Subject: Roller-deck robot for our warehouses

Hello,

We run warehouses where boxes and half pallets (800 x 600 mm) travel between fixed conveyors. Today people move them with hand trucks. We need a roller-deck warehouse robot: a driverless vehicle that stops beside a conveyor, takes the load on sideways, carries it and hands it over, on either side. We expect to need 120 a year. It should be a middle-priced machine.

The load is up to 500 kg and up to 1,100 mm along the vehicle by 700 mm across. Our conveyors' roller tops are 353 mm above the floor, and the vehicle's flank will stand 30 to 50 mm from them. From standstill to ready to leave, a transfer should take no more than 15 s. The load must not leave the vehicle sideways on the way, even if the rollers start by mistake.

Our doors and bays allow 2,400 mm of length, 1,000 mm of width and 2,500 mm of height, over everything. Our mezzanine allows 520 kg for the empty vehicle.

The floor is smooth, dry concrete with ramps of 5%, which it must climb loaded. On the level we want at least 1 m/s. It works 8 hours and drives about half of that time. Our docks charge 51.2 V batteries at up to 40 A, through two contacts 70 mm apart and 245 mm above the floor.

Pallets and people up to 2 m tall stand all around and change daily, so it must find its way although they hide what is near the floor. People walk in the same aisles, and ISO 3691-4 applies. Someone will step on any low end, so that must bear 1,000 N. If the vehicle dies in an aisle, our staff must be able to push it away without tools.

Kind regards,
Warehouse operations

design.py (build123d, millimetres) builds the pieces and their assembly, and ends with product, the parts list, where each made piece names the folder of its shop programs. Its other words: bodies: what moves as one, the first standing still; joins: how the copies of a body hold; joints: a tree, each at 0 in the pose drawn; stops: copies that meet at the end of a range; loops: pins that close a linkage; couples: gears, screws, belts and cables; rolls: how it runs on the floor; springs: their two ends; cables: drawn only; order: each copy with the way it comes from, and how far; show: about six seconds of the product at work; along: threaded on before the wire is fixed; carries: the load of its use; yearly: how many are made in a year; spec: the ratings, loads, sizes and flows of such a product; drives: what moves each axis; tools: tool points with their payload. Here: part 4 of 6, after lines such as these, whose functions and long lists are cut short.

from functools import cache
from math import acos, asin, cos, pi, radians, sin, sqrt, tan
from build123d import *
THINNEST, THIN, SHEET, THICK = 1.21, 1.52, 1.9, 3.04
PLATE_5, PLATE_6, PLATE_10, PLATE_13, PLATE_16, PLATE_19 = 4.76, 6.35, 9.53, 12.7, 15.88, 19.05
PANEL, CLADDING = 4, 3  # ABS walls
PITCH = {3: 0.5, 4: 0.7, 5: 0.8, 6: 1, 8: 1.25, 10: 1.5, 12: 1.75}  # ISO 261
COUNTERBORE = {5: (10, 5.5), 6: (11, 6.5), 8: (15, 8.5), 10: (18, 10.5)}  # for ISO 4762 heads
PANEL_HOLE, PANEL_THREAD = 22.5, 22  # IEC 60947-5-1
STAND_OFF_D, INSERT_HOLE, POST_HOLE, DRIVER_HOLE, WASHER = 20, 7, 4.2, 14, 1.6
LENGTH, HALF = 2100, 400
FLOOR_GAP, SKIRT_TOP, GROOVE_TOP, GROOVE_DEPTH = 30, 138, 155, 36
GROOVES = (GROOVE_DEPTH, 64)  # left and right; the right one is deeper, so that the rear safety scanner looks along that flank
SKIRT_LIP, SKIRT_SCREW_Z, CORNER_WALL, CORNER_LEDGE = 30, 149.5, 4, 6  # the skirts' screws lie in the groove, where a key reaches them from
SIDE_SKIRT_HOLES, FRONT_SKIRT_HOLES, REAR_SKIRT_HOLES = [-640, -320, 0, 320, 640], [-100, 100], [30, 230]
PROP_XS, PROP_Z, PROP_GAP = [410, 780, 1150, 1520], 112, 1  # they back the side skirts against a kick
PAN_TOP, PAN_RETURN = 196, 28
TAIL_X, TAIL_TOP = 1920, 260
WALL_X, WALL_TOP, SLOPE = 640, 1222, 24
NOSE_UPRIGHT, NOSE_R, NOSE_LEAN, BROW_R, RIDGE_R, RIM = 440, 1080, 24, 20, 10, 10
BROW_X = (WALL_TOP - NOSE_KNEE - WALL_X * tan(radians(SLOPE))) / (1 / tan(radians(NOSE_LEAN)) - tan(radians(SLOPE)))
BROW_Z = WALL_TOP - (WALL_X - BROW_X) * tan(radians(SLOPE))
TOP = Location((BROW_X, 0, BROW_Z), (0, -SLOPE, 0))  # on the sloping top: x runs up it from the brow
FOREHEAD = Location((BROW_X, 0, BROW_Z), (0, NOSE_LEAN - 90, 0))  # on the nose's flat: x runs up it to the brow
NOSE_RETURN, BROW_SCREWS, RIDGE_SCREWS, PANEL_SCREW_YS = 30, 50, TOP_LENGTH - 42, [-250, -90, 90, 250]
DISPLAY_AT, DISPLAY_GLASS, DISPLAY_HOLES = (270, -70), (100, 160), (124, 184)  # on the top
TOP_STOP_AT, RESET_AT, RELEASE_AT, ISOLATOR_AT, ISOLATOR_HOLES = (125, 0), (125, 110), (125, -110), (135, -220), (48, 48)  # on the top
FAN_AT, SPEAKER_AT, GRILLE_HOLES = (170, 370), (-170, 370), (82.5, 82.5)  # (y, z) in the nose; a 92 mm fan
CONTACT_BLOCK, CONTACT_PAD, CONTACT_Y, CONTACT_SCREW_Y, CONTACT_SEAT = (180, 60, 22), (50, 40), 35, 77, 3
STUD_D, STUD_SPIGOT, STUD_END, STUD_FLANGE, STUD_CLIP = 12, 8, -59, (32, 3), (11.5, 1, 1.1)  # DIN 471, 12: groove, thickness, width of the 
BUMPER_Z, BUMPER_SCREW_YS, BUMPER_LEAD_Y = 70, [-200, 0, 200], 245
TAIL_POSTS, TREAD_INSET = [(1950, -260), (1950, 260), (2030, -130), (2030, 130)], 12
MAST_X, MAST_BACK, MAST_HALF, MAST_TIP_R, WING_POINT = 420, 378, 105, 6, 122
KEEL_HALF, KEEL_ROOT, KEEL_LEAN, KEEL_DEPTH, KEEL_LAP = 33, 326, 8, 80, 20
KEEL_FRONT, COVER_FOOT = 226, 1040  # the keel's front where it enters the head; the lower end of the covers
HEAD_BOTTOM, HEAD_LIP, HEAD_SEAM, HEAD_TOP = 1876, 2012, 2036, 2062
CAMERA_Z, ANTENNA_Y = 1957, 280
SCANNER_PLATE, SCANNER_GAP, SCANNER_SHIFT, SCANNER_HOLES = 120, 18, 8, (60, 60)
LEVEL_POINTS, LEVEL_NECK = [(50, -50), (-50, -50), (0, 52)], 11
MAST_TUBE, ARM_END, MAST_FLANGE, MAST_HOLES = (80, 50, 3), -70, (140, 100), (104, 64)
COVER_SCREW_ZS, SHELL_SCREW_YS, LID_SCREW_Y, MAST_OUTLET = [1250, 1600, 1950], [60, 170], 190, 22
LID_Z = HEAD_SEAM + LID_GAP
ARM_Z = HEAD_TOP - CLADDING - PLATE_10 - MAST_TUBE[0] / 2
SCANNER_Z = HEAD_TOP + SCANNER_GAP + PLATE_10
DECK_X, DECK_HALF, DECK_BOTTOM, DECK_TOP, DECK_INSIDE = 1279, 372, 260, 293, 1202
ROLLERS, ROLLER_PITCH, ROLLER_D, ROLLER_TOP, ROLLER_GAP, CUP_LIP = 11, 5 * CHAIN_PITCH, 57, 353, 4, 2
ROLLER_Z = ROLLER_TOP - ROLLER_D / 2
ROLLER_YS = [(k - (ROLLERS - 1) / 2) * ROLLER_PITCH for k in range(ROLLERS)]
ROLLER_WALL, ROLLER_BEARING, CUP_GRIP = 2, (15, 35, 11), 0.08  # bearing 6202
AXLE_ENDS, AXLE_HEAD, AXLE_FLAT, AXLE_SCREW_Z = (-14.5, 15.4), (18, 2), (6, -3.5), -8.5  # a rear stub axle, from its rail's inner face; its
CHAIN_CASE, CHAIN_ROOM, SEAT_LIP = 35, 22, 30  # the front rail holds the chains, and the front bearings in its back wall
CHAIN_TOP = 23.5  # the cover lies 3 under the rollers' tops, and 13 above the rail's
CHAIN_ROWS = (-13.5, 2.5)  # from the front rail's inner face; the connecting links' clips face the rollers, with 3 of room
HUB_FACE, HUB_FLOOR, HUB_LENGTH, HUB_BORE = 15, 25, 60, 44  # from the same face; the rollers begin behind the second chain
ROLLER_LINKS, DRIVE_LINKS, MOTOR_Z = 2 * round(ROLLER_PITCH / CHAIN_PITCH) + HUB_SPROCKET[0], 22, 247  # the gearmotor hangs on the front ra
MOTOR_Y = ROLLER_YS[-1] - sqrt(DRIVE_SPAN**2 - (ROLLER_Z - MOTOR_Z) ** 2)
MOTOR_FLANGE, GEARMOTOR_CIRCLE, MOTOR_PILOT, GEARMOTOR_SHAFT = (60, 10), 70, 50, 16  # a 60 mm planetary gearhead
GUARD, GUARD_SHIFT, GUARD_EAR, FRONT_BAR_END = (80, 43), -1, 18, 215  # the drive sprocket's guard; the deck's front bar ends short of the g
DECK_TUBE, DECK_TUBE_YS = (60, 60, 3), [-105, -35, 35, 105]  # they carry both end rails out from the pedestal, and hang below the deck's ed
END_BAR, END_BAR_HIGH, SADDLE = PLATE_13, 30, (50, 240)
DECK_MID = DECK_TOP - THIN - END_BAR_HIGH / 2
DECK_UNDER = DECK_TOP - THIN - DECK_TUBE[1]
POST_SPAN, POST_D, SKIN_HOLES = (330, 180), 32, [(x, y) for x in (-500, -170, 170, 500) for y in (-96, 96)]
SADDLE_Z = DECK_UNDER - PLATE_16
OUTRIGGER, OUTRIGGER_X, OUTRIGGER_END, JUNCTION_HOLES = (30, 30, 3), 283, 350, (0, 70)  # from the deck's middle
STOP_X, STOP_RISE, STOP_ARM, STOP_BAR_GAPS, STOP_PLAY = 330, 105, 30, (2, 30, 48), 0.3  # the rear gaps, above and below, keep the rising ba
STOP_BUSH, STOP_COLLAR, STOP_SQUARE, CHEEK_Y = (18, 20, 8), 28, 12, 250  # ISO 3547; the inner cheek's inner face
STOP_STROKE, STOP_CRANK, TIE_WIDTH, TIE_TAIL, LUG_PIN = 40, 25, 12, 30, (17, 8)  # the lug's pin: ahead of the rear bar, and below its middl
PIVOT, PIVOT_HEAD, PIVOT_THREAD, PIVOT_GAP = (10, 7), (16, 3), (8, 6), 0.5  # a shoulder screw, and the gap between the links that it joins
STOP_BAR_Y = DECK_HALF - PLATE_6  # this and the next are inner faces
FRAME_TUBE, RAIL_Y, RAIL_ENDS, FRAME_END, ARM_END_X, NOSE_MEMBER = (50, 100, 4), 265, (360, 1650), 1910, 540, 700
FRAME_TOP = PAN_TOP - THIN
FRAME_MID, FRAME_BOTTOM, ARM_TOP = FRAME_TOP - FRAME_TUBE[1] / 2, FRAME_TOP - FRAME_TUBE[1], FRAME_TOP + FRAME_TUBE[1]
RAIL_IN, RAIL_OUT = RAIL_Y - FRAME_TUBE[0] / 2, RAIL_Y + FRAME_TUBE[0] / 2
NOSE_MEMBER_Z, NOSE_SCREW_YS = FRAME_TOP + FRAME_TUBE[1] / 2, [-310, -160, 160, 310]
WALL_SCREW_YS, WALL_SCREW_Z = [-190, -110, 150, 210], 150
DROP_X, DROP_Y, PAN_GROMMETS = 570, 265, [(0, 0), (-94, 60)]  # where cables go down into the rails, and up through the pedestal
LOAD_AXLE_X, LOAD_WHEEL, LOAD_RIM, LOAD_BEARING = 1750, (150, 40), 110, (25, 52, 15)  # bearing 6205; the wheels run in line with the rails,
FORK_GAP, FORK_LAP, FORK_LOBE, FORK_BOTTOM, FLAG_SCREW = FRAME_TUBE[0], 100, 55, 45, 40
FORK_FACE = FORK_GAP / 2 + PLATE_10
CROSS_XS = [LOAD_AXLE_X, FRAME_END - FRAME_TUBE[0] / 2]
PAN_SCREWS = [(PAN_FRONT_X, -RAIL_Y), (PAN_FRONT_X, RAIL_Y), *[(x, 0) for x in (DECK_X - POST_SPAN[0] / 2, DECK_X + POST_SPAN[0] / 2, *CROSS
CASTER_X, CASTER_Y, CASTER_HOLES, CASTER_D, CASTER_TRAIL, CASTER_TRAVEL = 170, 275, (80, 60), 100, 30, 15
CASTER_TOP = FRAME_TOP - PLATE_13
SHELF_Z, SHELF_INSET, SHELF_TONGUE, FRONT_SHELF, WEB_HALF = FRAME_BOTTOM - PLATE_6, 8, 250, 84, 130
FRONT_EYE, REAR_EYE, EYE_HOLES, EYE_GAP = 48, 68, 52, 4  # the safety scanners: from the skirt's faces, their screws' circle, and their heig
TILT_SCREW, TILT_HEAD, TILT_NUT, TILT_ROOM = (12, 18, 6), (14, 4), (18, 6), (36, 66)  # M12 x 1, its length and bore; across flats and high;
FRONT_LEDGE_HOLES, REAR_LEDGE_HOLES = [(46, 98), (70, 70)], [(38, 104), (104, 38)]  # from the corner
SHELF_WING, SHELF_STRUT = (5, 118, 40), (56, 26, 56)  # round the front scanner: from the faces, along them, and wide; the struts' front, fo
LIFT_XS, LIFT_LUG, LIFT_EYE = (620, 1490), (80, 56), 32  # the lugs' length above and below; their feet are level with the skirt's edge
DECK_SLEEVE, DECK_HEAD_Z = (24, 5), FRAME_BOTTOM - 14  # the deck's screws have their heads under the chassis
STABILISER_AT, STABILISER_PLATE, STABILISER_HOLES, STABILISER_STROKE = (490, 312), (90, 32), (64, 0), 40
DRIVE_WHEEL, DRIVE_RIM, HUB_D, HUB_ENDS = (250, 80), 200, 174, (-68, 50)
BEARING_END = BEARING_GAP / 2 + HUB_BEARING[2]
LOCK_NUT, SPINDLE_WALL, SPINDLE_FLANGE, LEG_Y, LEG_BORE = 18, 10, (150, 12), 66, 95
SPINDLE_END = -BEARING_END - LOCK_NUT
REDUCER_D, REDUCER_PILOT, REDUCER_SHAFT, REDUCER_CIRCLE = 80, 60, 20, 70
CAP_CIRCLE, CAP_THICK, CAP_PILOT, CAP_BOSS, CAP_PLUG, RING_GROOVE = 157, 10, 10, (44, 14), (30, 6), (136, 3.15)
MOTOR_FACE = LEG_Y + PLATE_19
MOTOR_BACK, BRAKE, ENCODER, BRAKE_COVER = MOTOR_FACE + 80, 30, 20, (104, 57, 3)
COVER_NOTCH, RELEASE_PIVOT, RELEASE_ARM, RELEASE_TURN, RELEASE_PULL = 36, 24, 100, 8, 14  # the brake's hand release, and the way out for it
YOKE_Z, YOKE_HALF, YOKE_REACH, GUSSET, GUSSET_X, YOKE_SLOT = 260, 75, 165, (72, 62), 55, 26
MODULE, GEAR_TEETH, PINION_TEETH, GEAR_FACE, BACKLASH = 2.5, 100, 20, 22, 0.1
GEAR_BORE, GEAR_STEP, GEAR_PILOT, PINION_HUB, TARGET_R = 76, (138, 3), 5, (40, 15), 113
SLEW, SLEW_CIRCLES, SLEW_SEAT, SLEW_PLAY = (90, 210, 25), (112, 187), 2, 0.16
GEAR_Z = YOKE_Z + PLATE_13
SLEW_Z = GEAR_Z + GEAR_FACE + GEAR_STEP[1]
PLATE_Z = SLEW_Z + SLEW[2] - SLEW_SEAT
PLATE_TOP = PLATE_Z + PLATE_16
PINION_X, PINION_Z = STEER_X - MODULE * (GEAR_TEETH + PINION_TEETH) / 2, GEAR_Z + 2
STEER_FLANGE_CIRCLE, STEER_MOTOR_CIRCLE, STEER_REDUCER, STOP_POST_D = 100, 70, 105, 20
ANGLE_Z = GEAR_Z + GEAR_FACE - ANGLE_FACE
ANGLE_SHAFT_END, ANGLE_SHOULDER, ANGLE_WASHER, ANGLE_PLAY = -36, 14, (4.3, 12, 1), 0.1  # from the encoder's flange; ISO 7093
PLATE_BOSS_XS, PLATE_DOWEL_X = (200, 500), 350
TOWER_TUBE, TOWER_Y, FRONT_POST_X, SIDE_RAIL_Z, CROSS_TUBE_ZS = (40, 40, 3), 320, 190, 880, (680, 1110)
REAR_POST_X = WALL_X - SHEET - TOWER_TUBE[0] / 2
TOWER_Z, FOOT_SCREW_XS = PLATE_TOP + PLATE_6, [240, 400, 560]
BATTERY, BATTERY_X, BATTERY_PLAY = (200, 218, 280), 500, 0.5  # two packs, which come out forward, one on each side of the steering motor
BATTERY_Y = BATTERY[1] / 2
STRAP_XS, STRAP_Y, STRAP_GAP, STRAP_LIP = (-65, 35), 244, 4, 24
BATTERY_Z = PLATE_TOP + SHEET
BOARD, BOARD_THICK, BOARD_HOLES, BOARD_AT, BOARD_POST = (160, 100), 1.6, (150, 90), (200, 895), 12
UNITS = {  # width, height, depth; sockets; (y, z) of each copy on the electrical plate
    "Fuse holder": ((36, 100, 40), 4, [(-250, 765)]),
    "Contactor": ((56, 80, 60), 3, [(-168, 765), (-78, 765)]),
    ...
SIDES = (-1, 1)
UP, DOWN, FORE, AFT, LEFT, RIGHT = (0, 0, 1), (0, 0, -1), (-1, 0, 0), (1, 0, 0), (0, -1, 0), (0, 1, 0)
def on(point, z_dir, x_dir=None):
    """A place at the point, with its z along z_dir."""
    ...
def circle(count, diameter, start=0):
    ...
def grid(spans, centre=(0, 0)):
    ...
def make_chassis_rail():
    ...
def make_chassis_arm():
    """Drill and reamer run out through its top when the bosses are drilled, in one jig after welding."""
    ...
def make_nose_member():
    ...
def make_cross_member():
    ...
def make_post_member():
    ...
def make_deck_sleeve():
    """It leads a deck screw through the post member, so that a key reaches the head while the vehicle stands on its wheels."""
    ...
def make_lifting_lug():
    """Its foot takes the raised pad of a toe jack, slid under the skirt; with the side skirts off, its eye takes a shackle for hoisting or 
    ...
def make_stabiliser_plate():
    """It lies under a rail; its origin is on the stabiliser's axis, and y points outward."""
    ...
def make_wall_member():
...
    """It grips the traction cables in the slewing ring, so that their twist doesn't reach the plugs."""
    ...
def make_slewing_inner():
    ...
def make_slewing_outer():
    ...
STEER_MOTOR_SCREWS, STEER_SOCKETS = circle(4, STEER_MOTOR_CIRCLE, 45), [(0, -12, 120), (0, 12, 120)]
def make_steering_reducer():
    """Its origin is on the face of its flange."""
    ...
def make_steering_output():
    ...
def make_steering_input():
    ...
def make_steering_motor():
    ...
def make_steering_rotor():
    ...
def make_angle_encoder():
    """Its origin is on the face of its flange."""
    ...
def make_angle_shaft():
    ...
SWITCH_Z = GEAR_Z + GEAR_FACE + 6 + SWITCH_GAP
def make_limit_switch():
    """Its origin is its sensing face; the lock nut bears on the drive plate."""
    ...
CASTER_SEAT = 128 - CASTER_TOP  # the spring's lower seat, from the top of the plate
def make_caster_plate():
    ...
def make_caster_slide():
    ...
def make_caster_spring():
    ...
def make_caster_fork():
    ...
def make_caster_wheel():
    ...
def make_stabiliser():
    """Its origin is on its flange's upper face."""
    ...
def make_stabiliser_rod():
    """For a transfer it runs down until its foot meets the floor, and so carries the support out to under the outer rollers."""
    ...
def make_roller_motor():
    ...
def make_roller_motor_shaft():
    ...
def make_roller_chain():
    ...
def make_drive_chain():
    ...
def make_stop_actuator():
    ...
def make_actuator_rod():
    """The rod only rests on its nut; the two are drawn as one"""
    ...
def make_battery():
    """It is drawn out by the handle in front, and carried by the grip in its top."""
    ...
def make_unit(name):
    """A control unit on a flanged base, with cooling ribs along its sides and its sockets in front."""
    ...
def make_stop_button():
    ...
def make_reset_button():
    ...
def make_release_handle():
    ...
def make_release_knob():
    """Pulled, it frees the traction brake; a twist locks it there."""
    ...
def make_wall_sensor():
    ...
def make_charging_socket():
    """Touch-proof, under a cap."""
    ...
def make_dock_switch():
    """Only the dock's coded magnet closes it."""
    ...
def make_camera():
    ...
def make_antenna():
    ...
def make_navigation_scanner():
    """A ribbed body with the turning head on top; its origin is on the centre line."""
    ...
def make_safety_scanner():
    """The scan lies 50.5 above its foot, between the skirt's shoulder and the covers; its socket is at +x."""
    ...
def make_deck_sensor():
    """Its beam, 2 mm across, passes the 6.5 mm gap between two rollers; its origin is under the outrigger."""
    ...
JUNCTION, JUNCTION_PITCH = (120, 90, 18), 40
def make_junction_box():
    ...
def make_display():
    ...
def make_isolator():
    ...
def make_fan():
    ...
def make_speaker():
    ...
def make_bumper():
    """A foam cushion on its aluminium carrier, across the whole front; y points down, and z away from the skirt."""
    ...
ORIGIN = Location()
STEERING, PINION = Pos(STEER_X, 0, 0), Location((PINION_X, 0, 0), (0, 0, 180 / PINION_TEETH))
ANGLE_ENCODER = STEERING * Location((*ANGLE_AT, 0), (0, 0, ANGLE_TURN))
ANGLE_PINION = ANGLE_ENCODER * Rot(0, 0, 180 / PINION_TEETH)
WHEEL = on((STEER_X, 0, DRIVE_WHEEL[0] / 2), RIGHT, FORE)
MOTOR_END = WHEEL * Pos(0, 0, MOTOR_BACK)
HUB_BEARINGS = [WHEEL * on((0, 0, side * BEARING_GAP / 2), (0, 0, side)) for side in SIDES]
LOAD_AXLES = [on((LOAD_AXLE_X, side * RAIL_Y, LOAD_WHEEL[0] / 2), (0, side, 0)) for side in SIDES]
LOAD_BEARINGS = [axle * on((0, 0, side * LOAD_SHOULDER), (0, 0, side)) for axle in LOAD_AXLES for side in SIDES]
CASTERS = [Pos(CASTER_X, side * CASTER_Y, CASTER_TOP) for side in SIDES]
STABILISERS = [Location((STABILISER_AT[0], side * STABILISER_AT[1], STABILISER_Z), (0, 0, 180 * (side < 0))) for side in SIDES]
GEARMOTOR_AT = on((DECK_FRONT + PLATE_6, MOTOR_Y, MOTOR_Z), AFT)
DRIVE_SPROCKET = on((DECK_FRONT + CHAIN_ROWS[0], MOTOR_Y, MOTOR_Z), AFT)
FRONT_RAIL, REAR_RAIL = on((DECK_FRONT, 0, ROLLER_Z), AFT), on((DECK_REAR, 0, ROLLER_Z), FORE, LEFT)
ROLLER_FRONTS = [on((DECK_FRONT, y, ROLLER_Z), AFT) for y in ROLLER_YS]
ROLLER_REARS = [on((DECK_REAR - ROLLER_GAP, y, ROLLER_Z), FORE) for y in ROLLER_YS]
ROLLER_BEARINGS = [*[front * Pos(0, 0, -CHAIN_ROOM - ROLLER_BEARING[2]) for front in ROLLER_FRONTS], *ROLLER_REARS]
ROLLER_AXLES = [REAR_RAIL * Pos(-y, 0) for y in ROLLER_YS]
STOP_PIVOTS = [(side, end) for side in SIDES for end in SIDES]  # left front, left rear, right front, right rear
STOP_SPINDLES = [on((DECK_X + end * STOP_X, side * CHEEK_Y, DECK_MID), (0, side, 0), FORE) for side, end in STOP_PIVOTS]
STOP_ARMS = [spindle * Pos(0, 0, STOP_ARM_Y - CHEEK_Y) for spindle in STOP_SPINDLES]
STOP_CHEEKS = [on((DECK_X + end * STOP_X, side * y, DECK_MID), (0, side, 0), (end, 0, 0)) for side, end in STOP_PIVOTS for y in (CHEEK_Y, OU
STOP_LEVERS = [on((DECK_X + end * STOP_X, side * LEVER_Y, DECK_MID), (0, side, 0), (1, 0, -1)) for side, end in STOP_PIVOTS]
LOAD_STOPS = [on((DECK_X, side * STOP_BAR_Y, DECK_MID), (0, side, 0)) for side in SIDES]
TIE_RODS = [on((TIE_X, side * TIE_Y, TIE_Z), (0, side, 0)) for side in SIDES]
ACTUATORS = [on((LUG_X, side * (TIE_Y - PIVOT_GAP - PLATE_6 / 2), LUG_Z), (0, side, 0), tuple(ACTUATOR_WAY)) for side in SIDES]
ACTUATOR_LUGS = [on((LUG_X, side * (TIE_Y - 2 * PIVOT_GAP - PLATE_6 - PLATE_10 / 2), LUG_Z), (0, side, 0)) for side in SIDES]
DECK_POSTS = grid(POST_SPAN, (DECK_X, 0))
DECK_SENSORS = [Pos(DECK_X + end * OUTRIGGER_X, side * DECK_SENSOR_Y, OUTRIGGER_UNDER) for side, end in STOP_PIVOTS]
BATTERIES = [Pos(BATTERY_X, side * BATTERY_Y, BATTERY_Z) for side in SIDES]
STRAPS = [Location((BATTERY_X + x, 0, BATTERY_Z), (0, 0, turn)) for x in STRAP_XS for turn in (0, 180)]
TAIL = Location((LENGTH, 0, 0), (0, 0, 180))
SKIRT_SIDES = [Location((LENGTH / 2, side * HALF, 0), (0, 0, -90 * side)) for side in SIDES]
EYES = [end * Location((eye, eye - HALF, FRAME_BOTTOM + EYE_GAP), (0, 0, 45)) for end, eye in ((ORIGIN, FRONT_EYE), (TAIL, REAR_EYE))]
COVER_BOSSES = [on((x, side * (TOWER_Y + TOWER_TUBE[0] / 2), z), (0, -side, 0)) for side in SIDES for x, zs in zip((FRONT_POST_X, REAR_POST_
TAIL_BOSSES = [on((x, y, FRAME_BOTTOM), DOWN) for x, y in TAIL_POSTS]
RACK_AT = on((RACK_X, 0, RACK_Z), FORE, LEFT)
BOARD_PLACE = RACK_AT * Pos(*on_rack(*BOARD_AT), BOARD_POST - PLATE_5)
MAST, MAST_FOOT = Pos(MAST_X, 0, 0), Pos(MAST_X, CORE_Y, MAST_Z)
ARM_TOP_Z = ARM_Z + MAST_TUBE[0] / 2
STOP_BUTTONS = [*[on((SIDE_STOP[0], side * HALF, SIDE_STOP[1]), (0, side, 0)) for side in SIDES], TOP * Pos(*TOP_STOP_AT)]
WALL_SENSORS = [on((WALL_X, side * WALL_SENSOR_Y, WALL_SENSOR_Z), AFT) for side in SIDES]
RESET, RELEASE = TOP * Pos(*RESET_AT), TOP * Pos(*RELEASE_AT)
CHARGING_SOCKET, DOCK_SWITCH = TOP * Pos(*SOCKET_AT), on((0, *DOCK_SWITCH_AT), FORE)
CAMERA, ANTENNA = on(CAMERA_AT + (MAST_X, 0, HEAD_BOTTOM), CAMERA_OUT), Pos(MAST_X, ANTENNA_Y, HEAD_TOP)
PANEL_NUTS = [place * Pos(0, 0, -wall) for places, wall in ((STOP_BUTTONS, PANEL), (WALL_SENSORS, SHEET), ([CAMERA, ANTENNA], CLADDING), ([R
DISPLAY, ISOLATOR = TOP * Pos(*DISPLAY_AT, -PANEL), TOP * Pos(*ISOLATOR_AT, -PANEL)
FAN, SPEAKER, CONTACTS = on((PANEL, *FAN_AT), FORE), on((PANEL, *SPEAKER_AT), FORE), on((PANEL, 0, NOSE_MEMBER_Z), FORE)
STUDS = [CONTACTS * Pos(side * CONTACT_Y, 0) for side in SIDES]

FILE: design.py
LUGS = [stud * on((0, 0, STUD_END), DOWN) for stud in STUDS]
RAIL_GROMMETS = [*[Pos(DROP_X, side * DROP_Y, FRAME_TOP) for side in SIDES], on((DECK_X, -RAIL_IN, FRAME_MID), RIGHT), on((DECK_X, RAIL_IN, FRAME_MID), LEFT), on((DECK_X, RAIL_OUT, FRAME_MID), RIGHT)]
BUMPER = on((0, 0, BUMPER_Z), FORE)


def spots(places, points=((0, 0),), z=0, out=UP):
    """The points, at the height z, on each of the places."""
    return [place * on((x, y, z), out) for place in (places if isinstance(places, list) else [places]) for x, y in points]


def unit_places(name):
    return spots(RACK_AT, [on_rack(*place) for place in UNITS[name][2]])


PIVOT_SCREWS = [  # on each side: two in the bar, two in the levers, one in the tie rod and one in the lug
    place for bar, tie, lug in zip(LOAD_STOPS, TIE_RODS, ACTUATOR_LUGS) for place in (
        *spots(bar, grid((2 * STOP_X, 0), (-STOP_RISE, 0)), -PIVOT[1], DOWN), *spots(tie, grid((2 * STOP_X, 0)), PLATE_6 + PIVOT_GAP - PIVOT[1], DOWN),
        *spots(tie, [(STOP_X + TIE_TAIL, 0)], -PIVOT[1], DOWN), *spots(lug, z=PLATE_10 / 2 + PIVOT[1]))]

# Every screw but the two contact screws has a locking patch to DIN 267-28; cap screws are of class 12.9.
CAP, BUTTON, SUNK, GRUB = "ISO4762", "ISO7380", "ISO10642", "ISO4026"
SCREWS = {  # standard, size, length, and where the heads bear
    "Load pin screw": (CAP, 10, 25, spots(LOAD_AXLES, z=-FORK_FACE - PLATE_5, out=DOWN)),
    "Flag screw": (CAP, 6, 12, spots(LOAD_AXLES, [(FLAG_SCREW, 0)], -FORK_FACE - PLATE_5, DOWN)),
    "Caster screw": (CAP, 8, 16, spots(CASTERS, grid(CASTER_HOLES), -6, DOWN)),
    "Stabiliser screw": (CAP, 6, 20, spots(STABILISERS, grid(STABILISER_HOLES), PLATE_10)),
    "Gearmotor screw": (CAP, 5, 16, spots(GEARMOTOR_AT, GEARMOTOR_SCREWS, MOTOR_FLANGE[1])),
    "Motor plate screw": (CAP, 6, 20, spots(FRONT_RAIL, MOTOR_PLATE_SCREWS, PLATE_6 + WASHER)),
    "Sprocket set screw": (GRUB, 4, 5, spots(DRIVE_SPROCKET, [(-GEARMOTOR_SHAFT / 2 - 5, 0)], SET_SCREW_Z, FORE)),
    "Spindle screw": (CAP, 8, 20, spots(WHEEL, SPINDLE_SCREWS, MOTOR_FACE - COUNTERBORE[8][1])),
    "Traction reducer screw": (CAP, 6, 20, spots(WHEEL, REDUCER_SCREWS, SPINDLE_END, DOWN)),
    "Drive cap screw": (CAP, 8, 25, spots(WHEEL, CAP_SCREWS, HUB_ENDS[0] - CAP_THICK, DOWN)),
    "Traction motor screw": (CAP, 8, 25, spots(WHEEL, MOTOR_SCREWS, MOTOR_FACE + 12)),
    "Brake screw": (CAP, 4, 35, spots(MOTOR_END, BRAKE_SCREWS, BRAKE)),
    "Encoder screw": (CAP, 3, 8, spots(MOTOR_END, ENCODER_SCREWS, BRAKE + 3)),
    "Brake cover screw": (CAP, 4, 12, spots(MOTOR_END, COVER_SCREWS, 5)),
    "Inner ring screw": (CAP, 8, 50, spots(STEERING, GEAR_SCREWS, SLEW_Z + SLEW[2] - 11)),
    "Target screw": (CAP, 6, 10, spots(STEERING, [(TARGET_R, 0)], GEAR_Z + GEAR_FACE)),
    "Outer ring screw": (CAP, 8, 25, spots(STEERING, SLEW_SCREWS, PLATE_TOP - COUNTERBORE[8][1])),
    "Stop post screw": (CAP, 10, 25, spots(STEERING, stop_posts(), PLATE_TOP - COUNTERBORE[10][1])),
    "Pinion set screw": (GRUB, 6, 10, spots(PINION, [(-REDUCER_SHAFT / 2 - 10, 0)], PINION_Z + GEAR_FACE + PINION_HUB[1] / 2, FORE)),
    "Steering reducer screw": (CAP, 6, 20, spots(STEERING, STEER_SCREWS, PLATE_TOP + 10)),
    "Steering motor screw": (CAP, 5, 16, spots(Pos(PINION_X, 0, PLATE_TOP), STEER_MOTOR_SCREWS, STEER_REDUCER + 8)),
    "Angle encoder screw": (CAP, 5, 16, spots(STEERING, ANGLE_SCREWS, PLATE_TOP + 6)),
    "Angle end screw": (CAP, 4, 10, spots(ANGLE_PINION, z=PLATE_TOP + ANGLE_SHAFT_END - ANGLE_WASHER[2], out=DOWN)),
    "Drive plate screw": (CAP, 10, 25, spots(STEERING, PLATE_SCREWS, PLATE_TOP - COUNTERBORE[10][1])),
    "Tower screw": (CAP, 8, 20, spots(STEERING, FOOT_SCREWS, TOWER_Z)),
    "Wall screw": (BUTTON, 5, 14, [on((WALL_X, y, WALL_SCREW_Z), AFT) for y in WALL_SCREW_YS]),
    "Side cover screw": (CAP, 6, 12, spots(COVER_BOSSES, z=TOWER_TUBE[2])),
    "Strap screw": (CAP, 6, 16, spots(STEERING, STRAP_SCREWS, BATTERY_Z + SHEET)),
    "Strap lip screw": (CAP, 6, 12, spots(STRAPS[::2], [(0, SHEET)], STRAP_EYE, RIGHT)),
    "Unit screw": (CAP, 4, 8, spots(RACK_AT, UNIT_SCREWS, 3)),
    "Board screw": (CAP, 3, 8, spots(BOARD_PLACE, grid(BOARD_HOLES), BOARD_THICK)),
    "Electrical plate screw": (CAP, 5, 16, spots(RACK_AT, RACK_SCREWS)),
    "Safety scanner screw": (CAP, 5, 30, spots(EYES, circle(3, EYE_HOLES), -TILT_SCREW[1] - TILT_HEAD[1], DOWN)),
    "Corner screw": (BUTTON, 5, 12, [*spots(ORIGIN, [(x, HALF - y) for x, y in FRONT_LEDGE_HOLES], SHELF_Z - CORNER_LEDGE, DOWN),
                                     *spots(TAIL, [(x, side * (HALF - y)) for side in SIDES for x, y in REAR_LEDGE_HOLES], SHELF_Z - CORNER_LEDGE, DOWN)]),
    "Corner tab screw": (CAP, 8, 16, spots(ORIGIN, TAB_SCREWS, SHELF_Z - PLATE_6, DOWN)),
    "Skirt screw": (BUTTON, 5, 12, [place for side, groove in zip(SKIRT_SIDES, GROOVES) for place in spots(side, [(groove, y) for y in SIDE_SKIRT_HOLES], SKIRT_SCREW_Z, FORE)]),
    "End skirt screw": (BUTTON, 5, 8, [place for end, holes in ((ORIGIN, FRONT_SKIRT_HOLES), (TAIL, REAR_SKIRT_HOLES)) for place in spots(end, [(GROOVE_DEPTH, y) for y in holes], SKIRT_SCREW_Z, FORE)]),
    "Bumper screw": (BUTTON, 5, 10, spots(BUMPER, [(y, 0) for y in BUMPER_SCREW_YS], -SHEET, DOWN)),
    "Pan screw": (BUTTON, 5, 14, spots(ORIGIN, PAN_SCREWS, PAN_TOP)),
    "Tail screw": (CAP, 8, 18, spots(TAIL_BOSSES, z=PLATE_6)),
    "Lever screw": (CAP, 6, 16, spots(STOP_LEVERS, z=-WASHER, out=DOWN)),
    "Junction box screw": (CAP, 5, 30, spots(ORIGIN, grid(JUNCTION_HOLES, (DECK_X, 0)), DECK_UNDER - JUNCTION[2], DOWN)),
    "Rear rail screw": (CAP, 6, 25, spots(REAR_RAIL, RAIL_SCREWS, END_BAR)),
    "Skin screw": (BUTTON, 5, 14, spots(Pos(DECK_X, 0, DECK_TOP), SKIN_HOLES)),
    "Front rail screw": (CAP, 6, 40, spots(FRONT_RAIL, FRONT_RAIL_SCREWS, COUNTERBORE[6][1] - CHAIN_CASE, DOWN)),
    "Axle screw": (CAP, 5, 25, spots(ROLLER_AXLES, [(0, AXLE_FLAT[0])], AXLE_SCREW_Z, RIGHT)),
    "Keeper screw": (CAP, 5, 30, spots(FRONT_RAIL, [(x, CHAIN_TOP - COUNTERBORE[5][1]) for x, _ in KEEPER_SCREWS], BACK_Z, RIGHT)),
    "Chain cover screw": (BUTTON, 4, 8, [FRONT_RAIL * on((side * (CASE_HALF + SHEET), COVER_SCREW_Y, BACK_Z), (side, 0, 0)) for side in SIDES]),
    "Guard screw": (CAP, 4, 8, [FRONT_RAIL * on((x, y - THIN, z), LEFT) for x, y, z in GUARD_SCREWS]),
    "Deck screw": (CAP, 12, 150, spots(ORIGIN, DECK_POSTS, DECK_HEAD_Z, DOWN)),
    "Mast screw": (CAP, 10, 20, spots(MAST_FOOT, grid(MAST_HOLES), PLATE_10)),
    "Mast cover screw": (BUTTON, 5, 14, [on((MAST_X, MAST_BACK, z), RIGHT) for z in COVER_SCREW_ZS]),
    "Head screw": (BUTTON, 5, 12, spots(MAST, [(0, y) for y in SHELL_SCREW_YS], HEAD_BOTTOM, DOWN)),
    "Lid screw": (BUTTON, 5, 10, spots(MAST, [(0, LID_SCREW_Y)], HEAD_TOP)),
    "Scanner screw": (SUNK, 5, 16, spots(MAST, grid(SCANNER_HOLES, (SCANNER_SHIFT, 0)), SCANNER_Z - PLATE_10, DOWN)),
    "Levelling screw": (CAP, 6, 40, spots(MAST, LEVEL_POINTS, SCANNER_Z)),
    "Control screw": (BUTTON, 4, 12, [*spots(DISPLAY, grid(DISPLAY_HOLES), PANEL), *spots(ISOLATOR, grid(ISOLATOR_HOLES), PANEL)]),

    "Top screw": (BUTTON, 5, 16, spots(TOP, [(BROW_SCREWS, y) for y in PANEL_SCREW_YS])),
    "Ridge screw": (BUTTON, 5, 12, spots(TOP, [(RIDGE_SCREWS, y) for y in PANEL_SCREW_YS])),
    "Grille screw": (BUTTON, 4, 12, spots([FAN, SPEAKER], grid(GRILLE_HOLES), PANEL)),
    "Nose screw": (BUTTON, 5, 16, [*[on((0, y, NOSE_MEMBER_Z), FORE) for y in NOSE_SCREW_YS], *spots(FOREHEAD, [(-BROW_SCREWS, y) for y in PANEL_SCREW_YS])]),
    "Contact screw": (CAP, 6, 16, spots(LUGS, z=LUG_PALM + LUG_WASHER)),
    "Contact block screw": (CAP, 5, 30, spots(CONTACTS, grid((2 * CONTACT_SCREW_Y, 0)), CONTACT_BLOCK[2] - COUNTERBORE[5][1])),
}
RIVETED = {  # the screws that go into rivet nuts, and how thick it is that they clamp
    "Wall screw": SHEET, "Pan screw": THIN, "Contact block screw": CONTACT_BLOCK[2] - COUNTERBORE[5][1], "Nose screw": PANEL, "Top screw": PANEL,
    "Electrical plate screw": PLATE_5, "Mast cover screw": CLADDING, "Skin screw": THIN, "Junction box screw": JUNCTION[2],
}
RIVET_NUTS = [(name, place) for name, clamped in RIVETED.items() for place in spots(SCREWS[name][3], z=-clamped)]


def copies(piece, places):
    return [place * piece for place in places]


def screws(name):
    return copies(screw(*SCREWS[name][:3]), SCREWS[name][3])


if __name__ == "__main__":
    assembly = Compound(children=[
        *copies(make_chassis_rail(), [Pos(RAIL_ENDS[0], side * RAIL_Y, FRAME_MID) for side in SIDES]),  # Chassis rail
        *copies(make_chassis_arm(), [Pos(PANEL + FRAME_TUBE[0], side * RAIL_Y, NOSE_MEMBER_Z) for side in SIDES]),  # Chassis arm
        Pos(PANEL + FRAME_TUBE[0] / 2, 0, NOSE_MEMBER_Z) * make_nose_member(),  # Nose member-1
        Pos(WALL_X - SHEET - FRAME_TUBE[0] / 2, 0, FRAME_MID) * make_wall_member(),  # Wall member-1
        *copies(make_post_member(), [Pos(DECK_X + side * POST_SPAN[0] / 2, 0, FRAME_MID) for side in SIDES]),  # Post member
        *copies(make_cross_member(), [Pos(x, 0, FRAME_MID) for x in CROSS_XS]),  # Cross member
        *copies(make_fork_cheek(), [on((LOAD_AXLE_X, side * (RAIL_Y + out * (FORK_GAP + PLATE_10) / 2) + PLATE_10 / 2, LOAD_WHEEL[0] / 2), LEFT) for out in SIDES for side in SIDES]),  # Fork cheek
        *copies(make_fork_web(), [on((x, side * RAIL_Y, FRAME_MID), AFT) for side in SIDES for x in (RAIL_ENDS[1], FRAME_END - 2 * PLATE_10)]),  # Fork web
        *copies(make_caster_pad(), CASTERS),  # Caster pad
        *copies(make_deck_post(), spots(ORIGIN, DECK_POSTS, FRAME_TOP)),  # Deck post
        *copies(make_deck_sleeve(), spots(ORIGIN, DECK_POSTS, DECK_HEAD_Z)),  # Deck sleeve
        *copies(make_lifting_lug(), [on((x, side * RAIL_Y, FRAME_BOTTOM), LEFT) for side in SIDES for x in LIFT_XS]),  # Lifting lug
        *copies(make_stabiliser_plate(), STABILISERS),  # Stabiliser plate
        *copies(make_plate_boss(), [Pos(x, side * RAIL_Y, ARM_TOP) for side in SIDES for x in PLATE_BOSS_XS]),  # Plate boss
        *copies(make_dowel_boss(), spots(STEERING, PLATE_DOWELS, ARM_TOP)),  # Dowel boss
        *copies(make_skirt_stand_off(), [on((LENGTH / 2 + x, -RAIL_OUT, SKIRT_SCREW_Z), LEFT) for x in SIDE_SKIRT_HOLES[:-1]]),  # Skirt stand-off
        *copies(make_short_stand_off(), [on((LENGTH / 2 + x, RAIL_OUT, SKIRT_SCREW_Z), RIGHT) for x in SIDE_SKIRT_HOLES[:-1]]),  # Short stand-off
        on((LENGTH / 2 + SIDE_SKIRT_HOLES[-1], -RAIL_Y - FORK_FACE, SKIRT_SCREW_Z), LEFT) * make_fork_stand_off(),  # Fork stand-off-1
        on((LENGTH / 2 + SIDE_SKIRT_HOLES[-1], RAIL_Y + FORK_FACE, SKIRT_SCREW_Z), RIGHT) * make_short_fork_stand_off(),  # Short fork stand-off-1
        *copies(make_skirt_prop(), [on((x, side * RAIL_OUT, PROP_Z), (0, side, 0)) for side in SIDES for x in PROP_XS]),  # Skirt prop
        Pos(0, 0, SHELF_Z) * make_front_shelf(),  # Front shelf-1
        *copies(make_shelf_strut(), [on((SHELF_STRUT[0], side * RAIL_Y, FRAME_BOTTOM), LEFT) for side in SIDES]),  # Shelf strut
        TAIL * Pos(0, 0, SHELF_Z) * make_rear_shelf(),  # Rear shelf-1
        *copies(make_end_web(), [end * on((GROOVE_DEPTH + SHEET, sum(holes) / 2, FRAME_BOTTOM), AFT) for end, holes in ((ORIGIN, FRONT_SKIRT_HOLES), (TAIL, REAR_SKIRT_HOLES))]),  # End web
        *copies(grommet(FRAME_TUBE[2]), RAIL_GROMMETS),  # Rail grommet
        *copies(make_rivet_nut(), [place for _, place in RIVET_NUTS]),  # Rivet nut

        *copies(make_load_hub(), LOAD_AXLES),  # Load hub
        *copies(tyre(LOAD_WHEEL, LOAD_RIM), LOAD_AXLES),  # Load tyre
        *copies(outer_ring(LOAD_BEARING), LOAD_BEARINGS),  # Load bearing outer
        *copies(inner_ring(LOAD_BEARING), LOAD_BEARINGS),  # Load bearing inner
        *copies(make_load_sleeve(), spots(LOAD_AXLES, z=-LOAD_SHOULDER)),  # Load sleeve
        *copies(make_load_spacer(), spots(LOAD_BEARINGS, z=LOAD_BEARING[2])),  # Load spacer
        *copies(make_load_pin(), spots(LOAD_AXLES, z=-FORK_FACE)),  # Load pin
        *copies(make_pin_flag(), spots(LOAD_AXLES, z=-FORK_FACE, out=DOWN)),  # Pin flag
        *copies(make_caster_plate(), CASTERS),  # Caster plate
        *copies(make_caster_slide(), CASTERS),  # Caster slide
        *copies(make_caster_spring(), spots(CASTERS, z=CASTER_SEAT)),  # Caster spring
        *copies(make_caster_fork(), CASTERS),  # Caster fork
        *copies(make_caster_wheel(), spots(CASTERS, [(CASTER_TRAIL, 0)], CASTER_D / 2 - CASTER_TOP, RIGHT)),  # Caster wheel
        *copies(make_stabiliser(), STABILISERS),  # Stabiliser
        *copies(make_stabiliser_rod(), STABILISERS),  # Stabiliser rod

        STEERING * Pos(0, 0, YOKE_Z) * make_yoke_top(),  # Yoke top-1
        STEERING * Pos(0, 0, YOKE_Z) * make_yoke_floor(),  # Yoke floor-1
        WHEEL * Pos(0, 0, LEG_Y) * make_yoke_leg(),  # Yoke leg-1
        *copies(make_yoke_gusset(), spots(STEERING, [(side * GUSSET_X, MOTOR_FACE) for side in SIDES], YOKE_Z, AFT)),  # Yoke gusset
        WHEEL * make_spindle(),  # Spindle-1
        WHEEL * make_drive_hub(),  # Drive hub-1
        WHEEL * tyre(DRIVE_WHEEL, DRIVE_RIM),  # Drive tyre-1
        *copies(make_bearing_cup(), HUB_BEARINGS),  # Bearing cup
        *copies(make_bearing_cone(), HUB_BEARINGS),  # Bearing cone
        WHEEL * Pos(0, 0, BEARING_END) * make_hub_seal(),  # Hub seal-1
        WHEEL * Pos(0, 0, SPINDLE_END) * make_lock_nut(),  # Lock nut-1
        WHEEL * make_drive_cap(),  # Drive cap-1
        WHEEL * Pos(0, 0, RING_MIDDLE) * make_cap_seal(),  # Cap seal-1
        WHEEL * Pos(0, 0, CAP_MOUTH) * make_cap_plug(),  # Cap plug-1
        WHEEL * make_traction_reducer(),  # Traction reducer-1
        WHEEL * make_traction_output(),  # Traction output-1
        WHEEL * make_traction_input(),  # Traction input-1
        WHEEL * Pos(0, 0, MOTOR_FACE) * make_traction_motor(),  # Traction motor-1
        WHEEL * Pos(0, 0, MOTOR_FACE) * make_traction_rotor(),  # Traction rotor-1
        MOTOR_END * make_brake_magnet(),  # Brake magnet-1
        MOTOR_END * make_brake_disc(),  # Brake disc-1
        MOTOR_END * Pos(0, 0, RELEASE_PIVOT) * make_brake_lever(),  # Brake lever-1
        MOTOR_END * Pos(0, 0, BRAKE) * make_encoder_case(),  # Encoder case-1
        MOTOR_END * Pos(0, 0, BRAKE) * make_encoder_disc(),  # Encoder disc-1
        MOTOR_END * make_brake_cover(),  # Brake cover-1
        STEERING * Pos(0, 0, GEAR_Z) * make_steering_gear(),  # Steering gear-1
        *copies(make_dowel(), spots(STEERING, GEAR_DOWELS, GEAR_Z - 10)),  # Gear dowel
        STEERING * Pos(0, 0, SLEW_Z) * make_slewing_inner(),  # Slewing inner ring-1
        STEERING * Pos(0, 0, SLEW_Z) * make_slewing_outer(),  # Slewing outer ring-1
        STEERING * Pos(0, 0, SLEW_Z + GEAR_PILOT) * make_cable_bush(),  # Cable bush-1
        STEERING * Pos(0, 0, PLATE_Z) * make_drive_plate(),  # Drive plate-1
        *copies(grommet(PLATE_16), [Pos(DROP_X, side * DROP_Y, PLATE_TOP) for side in SIDES]),  # Plate grommet
        *copies(make_dowel(), spots(STEERING, PLATE_DOWELS, PLATE_Z - 10)),  # Plate dowel
        *copies(make_stop_post(), spots(STEERING, stop_posts(), PLATE_Z)),  # Stop post
        *copies(make_limit_switch(), spots(STEERING, LIMIT_SWITCHES, SWITCH_Z)),  # Limit switch
        PINION * Pos(0, 0, PINION_Z) * make_steering_pinion(),  # Steering pinion-1
        Pos(PINION_X, 0, PLATE_TOP) * make_steering_reducer(),  # Steering reducer-1
        PINION * Pos(0, 0, PLATE_TOP) * make_steering_output(),  # Steering output-1
        Pos(PINION_X, 0, PLATE_TOP) * make_steering_input(),  # Steering input-1
        Pos(PINION_X, 0, PLATE_TOP + STEER_REDUCER) * make_steering_motor(),  # Steering motor-1
        Pos(PINION_X, 0, PLATE_TOP + STEER_REDUCER) * make_steering_rotor(),  # Steering rotor-1
        ANGLE_ENCODER * Pos(0, 0, PLATE_TOP) * make_angle_encoder(),  # Angle encoder-1
        ANGLE_PINION * Pos(0, 0, PLATE_TOP) * make_angle_shaft(),  # Angle shaft-1
        ANGLE_PINION * Pos(0, 0, ANGLE_Z) * make_angle_pinion(),  # Angle pinion-1
        ANGLE_PINION * Pos(0, 0, PLATE_TOP + ANGLE_SHAFT_END - ANGLE_WASHER[2]) * make_angle_washer(),  # Angle washer-1

        *copies(make_tower_foot(), [Pos(FRONT_POST_X, side * TOWER_Y, PLATE_TOP) for side in SIDES]),  # Tower foot
        Pos(FRONT_POST_X, -TOWER_Y, TOWER_Z) * make_left_front_post(),  # Left front post-1
        Pos(FRONT_POST_X, TOWER_Y, TOWER_Z) * make_right_front_post(),  # Right front post-1
        Pos(REAR_POST_X, -TOWER_Y, TOWER_Z) * make_left_rear_post(),  # Left rear post-1
        Pos(REAR_POST_X, TOWER_Y, TOWER_Z) * make_right_rear_post(),  # Right rear post-1
        *copies(make_tower_rail(), [Pos(FRONT_POST_X + TOWER_TUBE[0] / 2, side * TOWER_Y, SIDE_RAIL_Z) for side in SIDES]),  # Tower rail
        *copies(make_tower_tie(), [Pos(REAR_POST_X, 0, z) for z in CROSS_TUBE_ZS]),  # Tower tie
        Pos(BROW_X, 0, BROW_Z) * make_brow(),  # Brow-1
        TOP * Pos(RIDGE_SCREWS, 0, -PANEL - SHEET - PLATE_6) * make_ridge(),  # Ridge-1
        MAST_FOOT * Pos(0, 0, -PLATE_13) * make_mast_pad(),  # Mast pad-1
        MAST_FOOT * make_mast_flange(),  # Mast flange-1
        MAST_FOOT * on((0, MAST_OUTLET, -PLATE_13), DOWN) * grommet(PLATE_13 + PLATE_10),  # Mast grommet-1
        MAST_FOOT * Pos(0, 0, PLATE_10) * make_mast_core(),  # Mast core-1
        MAST * Pos(0, 0, ARM_Z) * make_mast_arm(),  # Mast arm-1
        MAST * Pos(0, 0, ARM_TOP_Z) * make_head_plate(),  # Head plate-1
        MAST * Pos(0, 0, ARM_TOP_Z + PLATE_10) * grommet(PLATE_10 + MAST_TUBE[2]),  # Head grommet-1
        MAST * Pos(0, ANTENNA_Y, ARM_TOP_Z) * grommet(MAST_TUBE[2]),  # Arm grommet-1
        MAST * Pos(0, LID_SCREW_Y, ARM_TOP_Z) * make_lid_pad(),  # Lid pad-1
        *copies(make_head_stand_off(), spots(MAST, [(0, y) for y in SHELL_SCREW_YS], ARM_TOP_Z - MAST_TUBE[0], DOWN)),  # Head stand-off
        MAST * Pos(0, 0, COVER_FOOT) * make_mast_cover(),  # Mast cover-1
        Location((MAST_X, keel_front(COVER_FOOT), COVER_FOOT), (-KEEL_LEAN, 0, 0)) * make_keel_cover(),  # Keel cover-1
        MAST * Pos(0, 0, HEAD_BOTTOM) * make_head_shell(),  # Head shell-1
        MAST * Pos(0, 0, LID_Z) * make_head_lid(),  # Head lid-1
        *copies(make_levelling_sleeve(), spots(MAST, LEVEL_POINTS, HEAD_TOP)),  # Levelling sleeve
        MAST * Pos(0, 0, SCANNER_Z - PLATE_10) * make_scanner_plate(),  # Scanner plate-1
        MAST * Pos(0, 0, SCANNER_Z) * make_navigation_scanner(),  # Navigation scanner-1
        CAMERA * make_camera(),  # Camera-1
        ANTENNA * make_antenna(),  # Antenna-1

        SKIRT_SIDES[0] * make_left_skirt(),  # Left skirt-1
        SKIRT_SIDES[1] * make_right_skirt(),  # Right skirt-1
        ORIGIN * make_front_skirt(),  # Front skirt-1
        TAIL * make_rear_skirt(),  # Rear skirt-1
        Pos(0, -HALF, 0) * make_front_scanner_corner(),  # Front scanner corner-1
        *copies(make_corner_tab(), [Location((*screw, SHELF_Z), (0, 0, turn)) for screw, turn in zip(TAB_SCREWS, (0, 90))]),  # Corner tab
        Pos(0, HALF, 0) * make_front_corner(),  # Front corner-1
        TAIL * Pos(0, -HALF, 0) * make_rear_scanner_corner(),  # Rear scanner corner-1
        Location((LENGTH, -HALF, 0), (0, 0, 90)) * make_rear_corner(),  # Rear corner-1
        *copies(make_safety_scanner(), EYES),  # Safety scanner
        *copies(make_tilt_screw(), spots(EYES, circle(3, EYE_HOLES), -TILT_SCREW[1], DOWN)),  # Tilt screw
        *copies(make_tilt_nut(), spots(EYES, circle(3, EYE_HOLES), -EYE_GAP - PLATE_6, DOWN)),  # Tilt nut
        BUMPER * make_bumper(),  # Bumper-1
        Pos(DECK_X, 0, PAN_TOP) * make_pan(),  # Pan-1
        *copies(make_pedestal_half(), [Location((DECK_X, 0, PAN_TOP), (0, 0, turn)) for turn in (0, 180)]),  # Pedestal half
        *copies(grommet(THIN), spots(Pos(DECK_X, 0, PAN_TOP), PAN_GROMMETS)),  # Pan grommet
        Pos(TAIL_X, 0, GROOVE_TOP) * make_tail_cover(),  # Tail cover-1
        Pos(TAIL_X, 0, TREAD_Z) * make_tail_tread(),  # Tail tread-1
        *copies(make_tail_post(), spots(ORIGIN, TAIL_POSTS, TREAD_Z, DOWN)),  # Tail post
        Pos(WALL_X, 0, 0) * make_rear_wall(),  # Rear wall-1
        on((0, RIM - HALF, 0), LEFT) * make_left_cover(),  # Left cover-1
        on((0, HALF - RIM, 0), RIGHT, FORE) * make_right_cover(),  # Right cover-1
        *copies(make_cover_boss(), spots(COVER_BOSSES, out=DOWN)),  # Cover boss
        *copies(make_insert(), COVER_BOSSES),  # Cover insert
        ORIGIN * make_nose(),  # Nose-1
        TOP * make_top_panel(),  # Top panel-1
        *copies(make_stop_button(), STOP_BUTTONS),  # Stop button
        RESET * make_reset_button(),  # Reset button-1
        RELEASE * make_release_handle(),  # Release handle-1
        RELEASE * make_release_knob(),  # Release knob-1
        CHARGING_SOCKET * make_charging_socket(),  # Charging socket-1
        DOCK_SWITCH * make_dock_switch(),  # Dock switch-1
        *copies(make_wall_sensor(), WALL_SENSORS),  # Wall sensor
        *copies(make_panel_nut(), PANEL_NUTS),  # Panel nut
        DISPLAY * make_display(),  # Display-1
        ISOLATOR * make_isolator(),  # Isolator-1
        FAN * make_fan(),  # Fan-1
        SPEAKER * make_speaker(),  # Speaker-1
        CONTACTS * make_contact_block(),  # Contact block-1
        *copies(make_contact_pad(), spots(STUDS, z=PAD_Z)),  # Contact pad
        *copies(make_contact_stud(), STUDS),  # Contact stud
        *copies(make_stud_sleeve(), STUDS),  # Stud sleeve
        *copies(make_stud_clip(), spots(STUDS, z=STUD_CLIP_Z)),  # Stud clip
        *copies(make_cable_lug(), LUGS),  # Cable lug
        *copies(make_lug_washer(), spots(LUGS, z=LUG_PALM)),  # Lug washer

        Pos(BATTERY_X, 0, PLATE_TOP) * make_battery_tray(),  # Battery tray-1
        *copies(make_battery(), BATTERIES),  # Battery
        *copies(make_battery_strap(), STRAPS),  # Battery strap
        *copies(make_strap_pad(), spots(STRAPS, [(0, -BATTERY_Y)], BATTERY[2] + STRAP_GAP)),  # Strap pad
        *copies(make_strap_nut(), spots(STRAPS[::2], [(0, -SHEET)], STRAP_EYE, LEFT)),  # Strap nut
        RACK_AT * make_electrical_plate(),  # Electrical plate-1
        *copies(make_board_post(), spots(RACK_AT, BOARD_SCREWS, -PLATE_5)),  # Board post
        BOARD_PLACE * make_io_board(),  # IO board-1

        *copies(make_unit("Fuse holder"), unit_places("Fuse holder")),  # Fuse holder
        *copies(make_unit("Contactor"), unit_places("Contactor")),  # Contactor
        *copies(make_unit("Charge contactor"), unit_places("Charge contactor")),  # Charge contactor
        *copies(make_unit("Power block"), unit_places("Power block")),  # Power block
        *copies(make_unit("Converter"), unit_places("Converter")),  # Converter
        *copies(make_unit("Roller drive"), unit_places("Roller drive")),  # Roller drive
        *copies(make_unit("Traction drive"), unit_places("Traction drive")),  # Traction drive
        *copies(make_unit("Steering drive"), unit_places("Steering drive")),  # Steering drive
        *copies(make_unit("Computer"), unit_places("Computer")),  # Computer
        *copies(make_unit("Safety controller"), unit_places("Safety controller")),  # Safety controller
        *copies(make_unit("Network switch"), unit_places("Network switch")),  # Network switch
        *copies(make_unit("Radio"), unit_places("Radio")),  # Radio

        GEARMOTOR_AT * make_roller_motor(),  # Roller motor-1
        GEARMOTOR_AT * make_roller_motor_shaft(),  # Roller motor shaft-1
        FRONT_RAIL * Pos(*MOTOR_AT) * make_motor_plate(),  # Motor plate-1
        *copies(make_slot_washer(), spots(FRONT_RAIL, MOTOR_PLATE_SCREWS, PLATE_6)),  # Slot washer
        DRIVE_SPROCKET * make_drive_sprocket(),  # Drive sprocket-1
        on(DRIVE_SPROCKET.position, AFT, (0, ROLLER_YS[-1] - MOTOR_Y, ROLLER_Z - MOTOR_Z)) * make_drive_chain(),  # Drive chain-1
        *copies(make_roller_chain(), [front * Pos(0, 0, CHAIN_ROWS[k % 2]) for k, front in enumerate(ROLLER_FRONTS[:-1])]),  # Roller chain
        *copies(make_deck_shim(), spots(ORIGIN, DECK_POSTS, SADDLE_Z - THICK)),  # Deck shim
        *copies(make_deck_tube(), [Location((DECK_X, y, DECK_UNDER + DECK_TUBE[1] / 2), (0, 0, 180 * (y < 0))) for y in DECK_TUBE_YS]),  # Deck tube
        FRONT_RAIL * make_front_bar(),  # Front bar-1
        REAR_RAIL * make_rear_bar(),  # Rear bar-1
        *copies(make_saddle(), [Pos(DECK_X + side * POST_SPAN[0] / 2, 0, SADDLE_Z) for side in SIDES]),  # Saddle
        *copies(make_outrigger(), [Location((DECK_X + end * OUTRIGGER_X, side * OUTRIGGER_ROOT, DECK_MID), (0, 0, 180 * (side < 0))) for side, end in STOP_PIVOTS]),  # Outrigger
        *copies(make_stop_cheek(), STOP_CHEEKS),  # Stop cheek
        *copies(make_actuator_lug(), ACTUATOR_LUGS),  # Actuator lug
        *copies(make_stop_bush(), spots(STOP_CHEEKS, z=PLATE_10 - STOP_BUSH[2])),  # Stop bush
        *copies(make_stop_spindle(), STOP_SPINDLES),  # Stop spindle
        *copies(make_stop_arm(), STOP_ARMS),  # Stop arm
        *copies(make_load_stop(), [on((DECK_X, y, DECK_MID), LEFT) for y in (-STOP_BAR_Y, STOP_BAR_Y + PLATE_13)]),  # Load stop
        *copies(make_stop_lever(), STOP_LEVERS),  # Stop lever
        *copies(make_lever_washer(), spots(STOP_LEVERS, out=DOWN)),  # Lever washer
        *copies(make_tie_rod(), TIE_RODS),  # Tie rod
        *copies(make_stop_actuator(), ACTUATORS),  # Stop actuator
        *copies(make_actuator_rod(), ACTUATORS),  # Actuator rod
        *copies(make_pivot_screw(), PIVOT_SCREWS),  # Pivot screw
        *copies(make_deck_sensor(), DECK_SENSORS),  # Deck sensor
        Pos(DECK_X, 0, DECK_UNDER) * make_junction_box(),  # Junction box-1
        Pos(DECK_X, 0, DECK_TOP) * make_deck_skin(),  # Deck skin-1
        FRONT_RAIL * make_front_rail(),  # Front rail-1
        REAR_RAIL * make_rear_rail(),  # Rear rail-1
        FRONT_RAIL * make_chain_cover(),  # Chain cover-1
        FRONT_RAIL * make_axle_keeper(),  # Axle keeper-1
        FRONT_RAIL * Pos(0, 0, HUB_FACE - COVER_GAP) * make_chain_comb(),  # Chain comb-1
        FRONT_RAIL * Pos(MOTOR_Y + GUARD_SHIFT, RAIL_BOTTOM, -CHAIN_CASE / 2) * make_sprocket_guard(),  # Sprocket guard-1
        *copies(make_dowel(), spots([FRONT_RAIL, REAR_RAIL], RAIL_DOWELS, -10)),  # Rail dowel
        *copies(make_roller_tube(), spots(ROLLER_FRONTS, z=HUB_FACE + CUP_LIP)),  # Roller tube
        *copies(make_sprocket_hub(), ROLLER_FRONTS),  # Sprocket hub
        *copies(make_end_cup(), ROLLER_REARS),  # End cup
        *copies(outer_ring(ROLLER_BEARING), ROLLER_BEARINGS),  # Roller bearing outer
        *copies(inner_ring(ROLLER_BEARING), ROLLER_BEARINGS),  # Roller bearing inner
        *copies(make_roller_axle(), ROLLER_AXLES),  # Roller axle
        *copies(make_axle_spring(), spots(ROLLER_REARS, out=DOWN)),  # Axle spring

        *screws("Load pin screw"),  # Load pin screw
        *screws("Flag screw"),  # Flag screw
        *screws("Caster screw"),  # Caster screw
        *screws("Stabiliser screw"),  # Stabiliser screw
        *screws("Gearmotor screw"),  # Gearmotor screw
        *screws("Motor plate screw"),  # Motor plate screw
        *screws("Sprocket set screw"),  # Sprocket set screw
        *screws("Spindle screw"),  # Spindle screw
        *screws("Traction reducer screw"),  # Traction reducer screw
        *screws("Drive cap screw"),  # Drive cap screw
        *screws("Traction motor screw"),  # Traction motor screw
        *screws("Brake screw"),  # Brake screw
        *screws("Encoder screw"),  # Encoder screw
        *screws("Brake cover screw"),  # Brake cover screw
        *screws("Inner ring screw"),  # Inner ring screw
        *screws("Target screw"),  # Target screw
        *screws("Outer ring screw"),  # Outer ring screw
        *screws("Stop post screw"),  # Stop post screw
        *screws("Pinion set screw"),  # Pinion set screw
        *screws("Steering reducer screw"),  # Steering reducer screw
        *screws("Steering motor screw"),  # Steering motor screw
        *screws("Angle encoder screw"),  # Angle encoder screw
        *screws("Angle end screw"),  # Angle end screw
        *screws("Drive plate screw"),  # Drive plate screw
        *screws("Tower screw"),  # Tower screw
        *screws("Wall screw"),  # Wall screw
        *screws("Side cover screw"),  # Side cover screw
        *screws("Strap screw"),  # Strap screw
        *screws("Strap lip screw"),  # Strap lip screw
        *screws("Unit screw"),  # Unit screw
        *screws("Board screw"),  # Board screw
        *screws("Electrical plate screw"),  # Electrical plate screw
        *screws("Safety scanner screw"),  # Safety scanner screw
        *screws("Corner screw"),  # Corner screw
        *screws("Corner tab screw"),  # Corner tab screw
        *screws("Skirt screw"),  # Skirt screw
        *screws("End skirt screw"),  # End skirt screw
        *screws("Bumper screw"),  # Bumper screw
        *screws("Pan screw"),  # Pan screw
        *screws("Tail screw"),  # Tail screw
        *screws("Lever screw"),  # Lever screw
        *screws("Junction box screw"),  # Junction box screw
        *screws("Rear rail screw"),  # Rear rail screw
        *screws("Skin screw"),  # Skin screw
        *screws("Front rail screw"),  # Front rail screw
        *screws("Axle screw"),  # Axle screw
        *screws("Keeper screw"),  # Keeper screw
        *screws("Chain cover screw"),  # Chain cover screw
        *screws("Guard screw"),  # Guard screw
        *screws("Deck screw"),  # Deck screw
        *screws("Mast screw"),  # Mast screw
        *screws("Mast cover screw"),  # Mast cover screw
        *screws("Head screw"),  # Head screw
        *screws("Lid screw"),  # Lid screw
        *screws("Scanner screw"),  # Scanner screw
        *screws("Levelling screw"),  # Levelling screw
        *screws("Control screw"),  # Control screw
        *screws("Top screw"),  # Top screw
        *screws("Ridge screw"),  # Ridge screw
        *screws("Grille screw"),  # Grille screw
        *screws("Nose screw"),  # Nose screw
        *screws("Contact screw"),  # Contact screw
        *screws("Contact block screw"),  # Contact block screw
    ])


def each(name, count=2, first=1):
    return [f"{name}-{k}" for k in range(first, first + count)]


def one(*names):
    return [f"{name}-1" for name in names]


def numbered(k, *names):
    return [f"{name}-{k}" for name in names]


def fixings(*names):
    return [copy for name in names for copy in each(name, len(SCREWS[name][3]))]


def nuts(*names):
    """The rivet nuts of these screws."""
    return [f"Rivet nut-{k}" for k, (name, _) in enumerate(RIVET_NUTS, 1) if name in names]


# Pieces


def made(material, finish, *names):
    return {name: {"folder": name.lower().replace(" ", "_").replace("-", "_"), "material": material, "finish": finish} for name in names}


def bought(kind, finish, grams, threads=None, material="steel"):
    """A bought unit, with the mass of each of its parts, and the threads of the first."""
    parts = {name: {"bought": kind, "finish": finish, "material": material, "grams": mass} for name, mass in grams.items()}
    parts[next(iter(grams))] |= {"threads": threads} if threads else {}
    return parts


def threads(points, size, start, end, male=False, pitch=None):
    return [{"male": male, "d": size, "pitch": pitch or PITCH[size], "from": [x, y, start], "to": [x, y, end]} for x, y in points]


def barrel(depth):
    return threads([(0, 0)], PANEL_THREAD, 0, -depth, True, 1)


STEEL, ALUMINIUM, CENTRE = "mild steel S235", "aluminium 6061-T6", [(0, 0)]
FRAME_GREY, COVER_PAINT, COVER_PLASTIC, BLACK = "dark grey paint", "light grey paint", "light grey plastic", "black plastic"
UNIT_KINDS = {
    "Fuse holder": ("fuse holder with an 80 A main fuse and charging fuses of 50 A and 30 A, on one battery bar, 80 V", 200),
    "Contactor": ("contactor 48 V 100 A, coil 24 V 5 W, with mirror contact", 450),
    "Charge contactor": ("two-pole contactor 60 V 63 A, coil 24 V 5 W, with mirror contact", 500),
    "Power block": ("distribution block 125 A with plus, switched plus and minus bars and fused branches", 300),
    "Converter": ("DC/DC converter 48 V to 24 V 300 W", 800),
    "Roller drive": ("brushless motor drive 48 V 10 A with 24 V logic supply, safe torque off and brake output, CAN", 300),
    "Traction drive": ("servo drive 48 V 35 A, 70 A peak, with 24 V logic supply, safe torque off and brake output, CAN", 1100),
    "Steering drive": ("servo drive 48 V 12 A, 25 A peak, with 24 V logic supply and safe torque off, CAN", 500),
    "Computer": ("fanless vehicle computer 24 V 40 W", 1400),
    "Safety controller": ("safety controller 24 V 10 W with speed and angle monitoring and relay outputs", 600),
    "Network switch": ("Ethernet switch 24 V 20 W with powered ports", 400),
    "Radio": ("wireless LAN client, powered over Ethernet, 5 W", 300),
}
pieces = {
    **made(STEEL, FRAME_GREY, "Chassis rail", "Chassis arm", "Nose member", "Wall member", "Post member", "Cross member", "Fork cheek", "Fork web", "Caster pad", "Deck post", "Plate boss", "Dowel boss",
           "Skirt stand-off", "Short stand-off", "Fork stand-off", "Short fork stand-off", "Skirt prop", "Front shelf", "Rear shelf", "End web", "Yoke top", "Yoke floor", "Yoke leg", "Yoke gusset",
           "Tower foot", "Left front post", "Right front post", "Left rear post", "Right rear post", "Tower rail", "Tower tie", "Brow", "Ridge", "Mast pad", "Mast flange", "Mast core", "Mast arm",
           "Head plate", "Lid pad", "Head stand-off", "Deck tube", "Front bar", "Rear bar", "Saddle", "Outrigger", "Stop cheek", "Actuator lug", "Tail tread", "Tail post",
           "Deck sleeve", "Lifting lug", "Stabiliser plate", "Shelf strut"),
    **made(STEEL, "zinc steel", "Drive plate", "Stop post", "Load hub", "Load sleeve", "Load spacer", "Pin flag", "Deck shim", "Stop lever", "Tie rod", "Roller tube", "End cup", "Motor plate",
           "Battery tray", "Battery strap"),
    **made("wear steel 450 HB", COVER_PAINT, "Load stop", "Stop arm"),
    **made("alloy steel 42CrMo4", COVER_PAINT, "Stop spindle"),
    **made("steel C45", "blackened steel", "Load pin", "Spindle", "Drive hub", "Drive cap", "Sprocket hub", "Drive sprocket", "Roller axle"),
    **made("alloy steel 42CrMo4", "steel", "Steering gear", "Steering pinion"),
    **made(STEEL, COVER_PAINT, "Left skirt", "Right skirt", "Front skirt", "Rear skirt", "Pan", "Pedestal half", "Rear wall", "Sprocket guard", "Front scanner corner", "Corner tab"),
    **made("acetal (POM)", BLACK, "Angle pinion"),
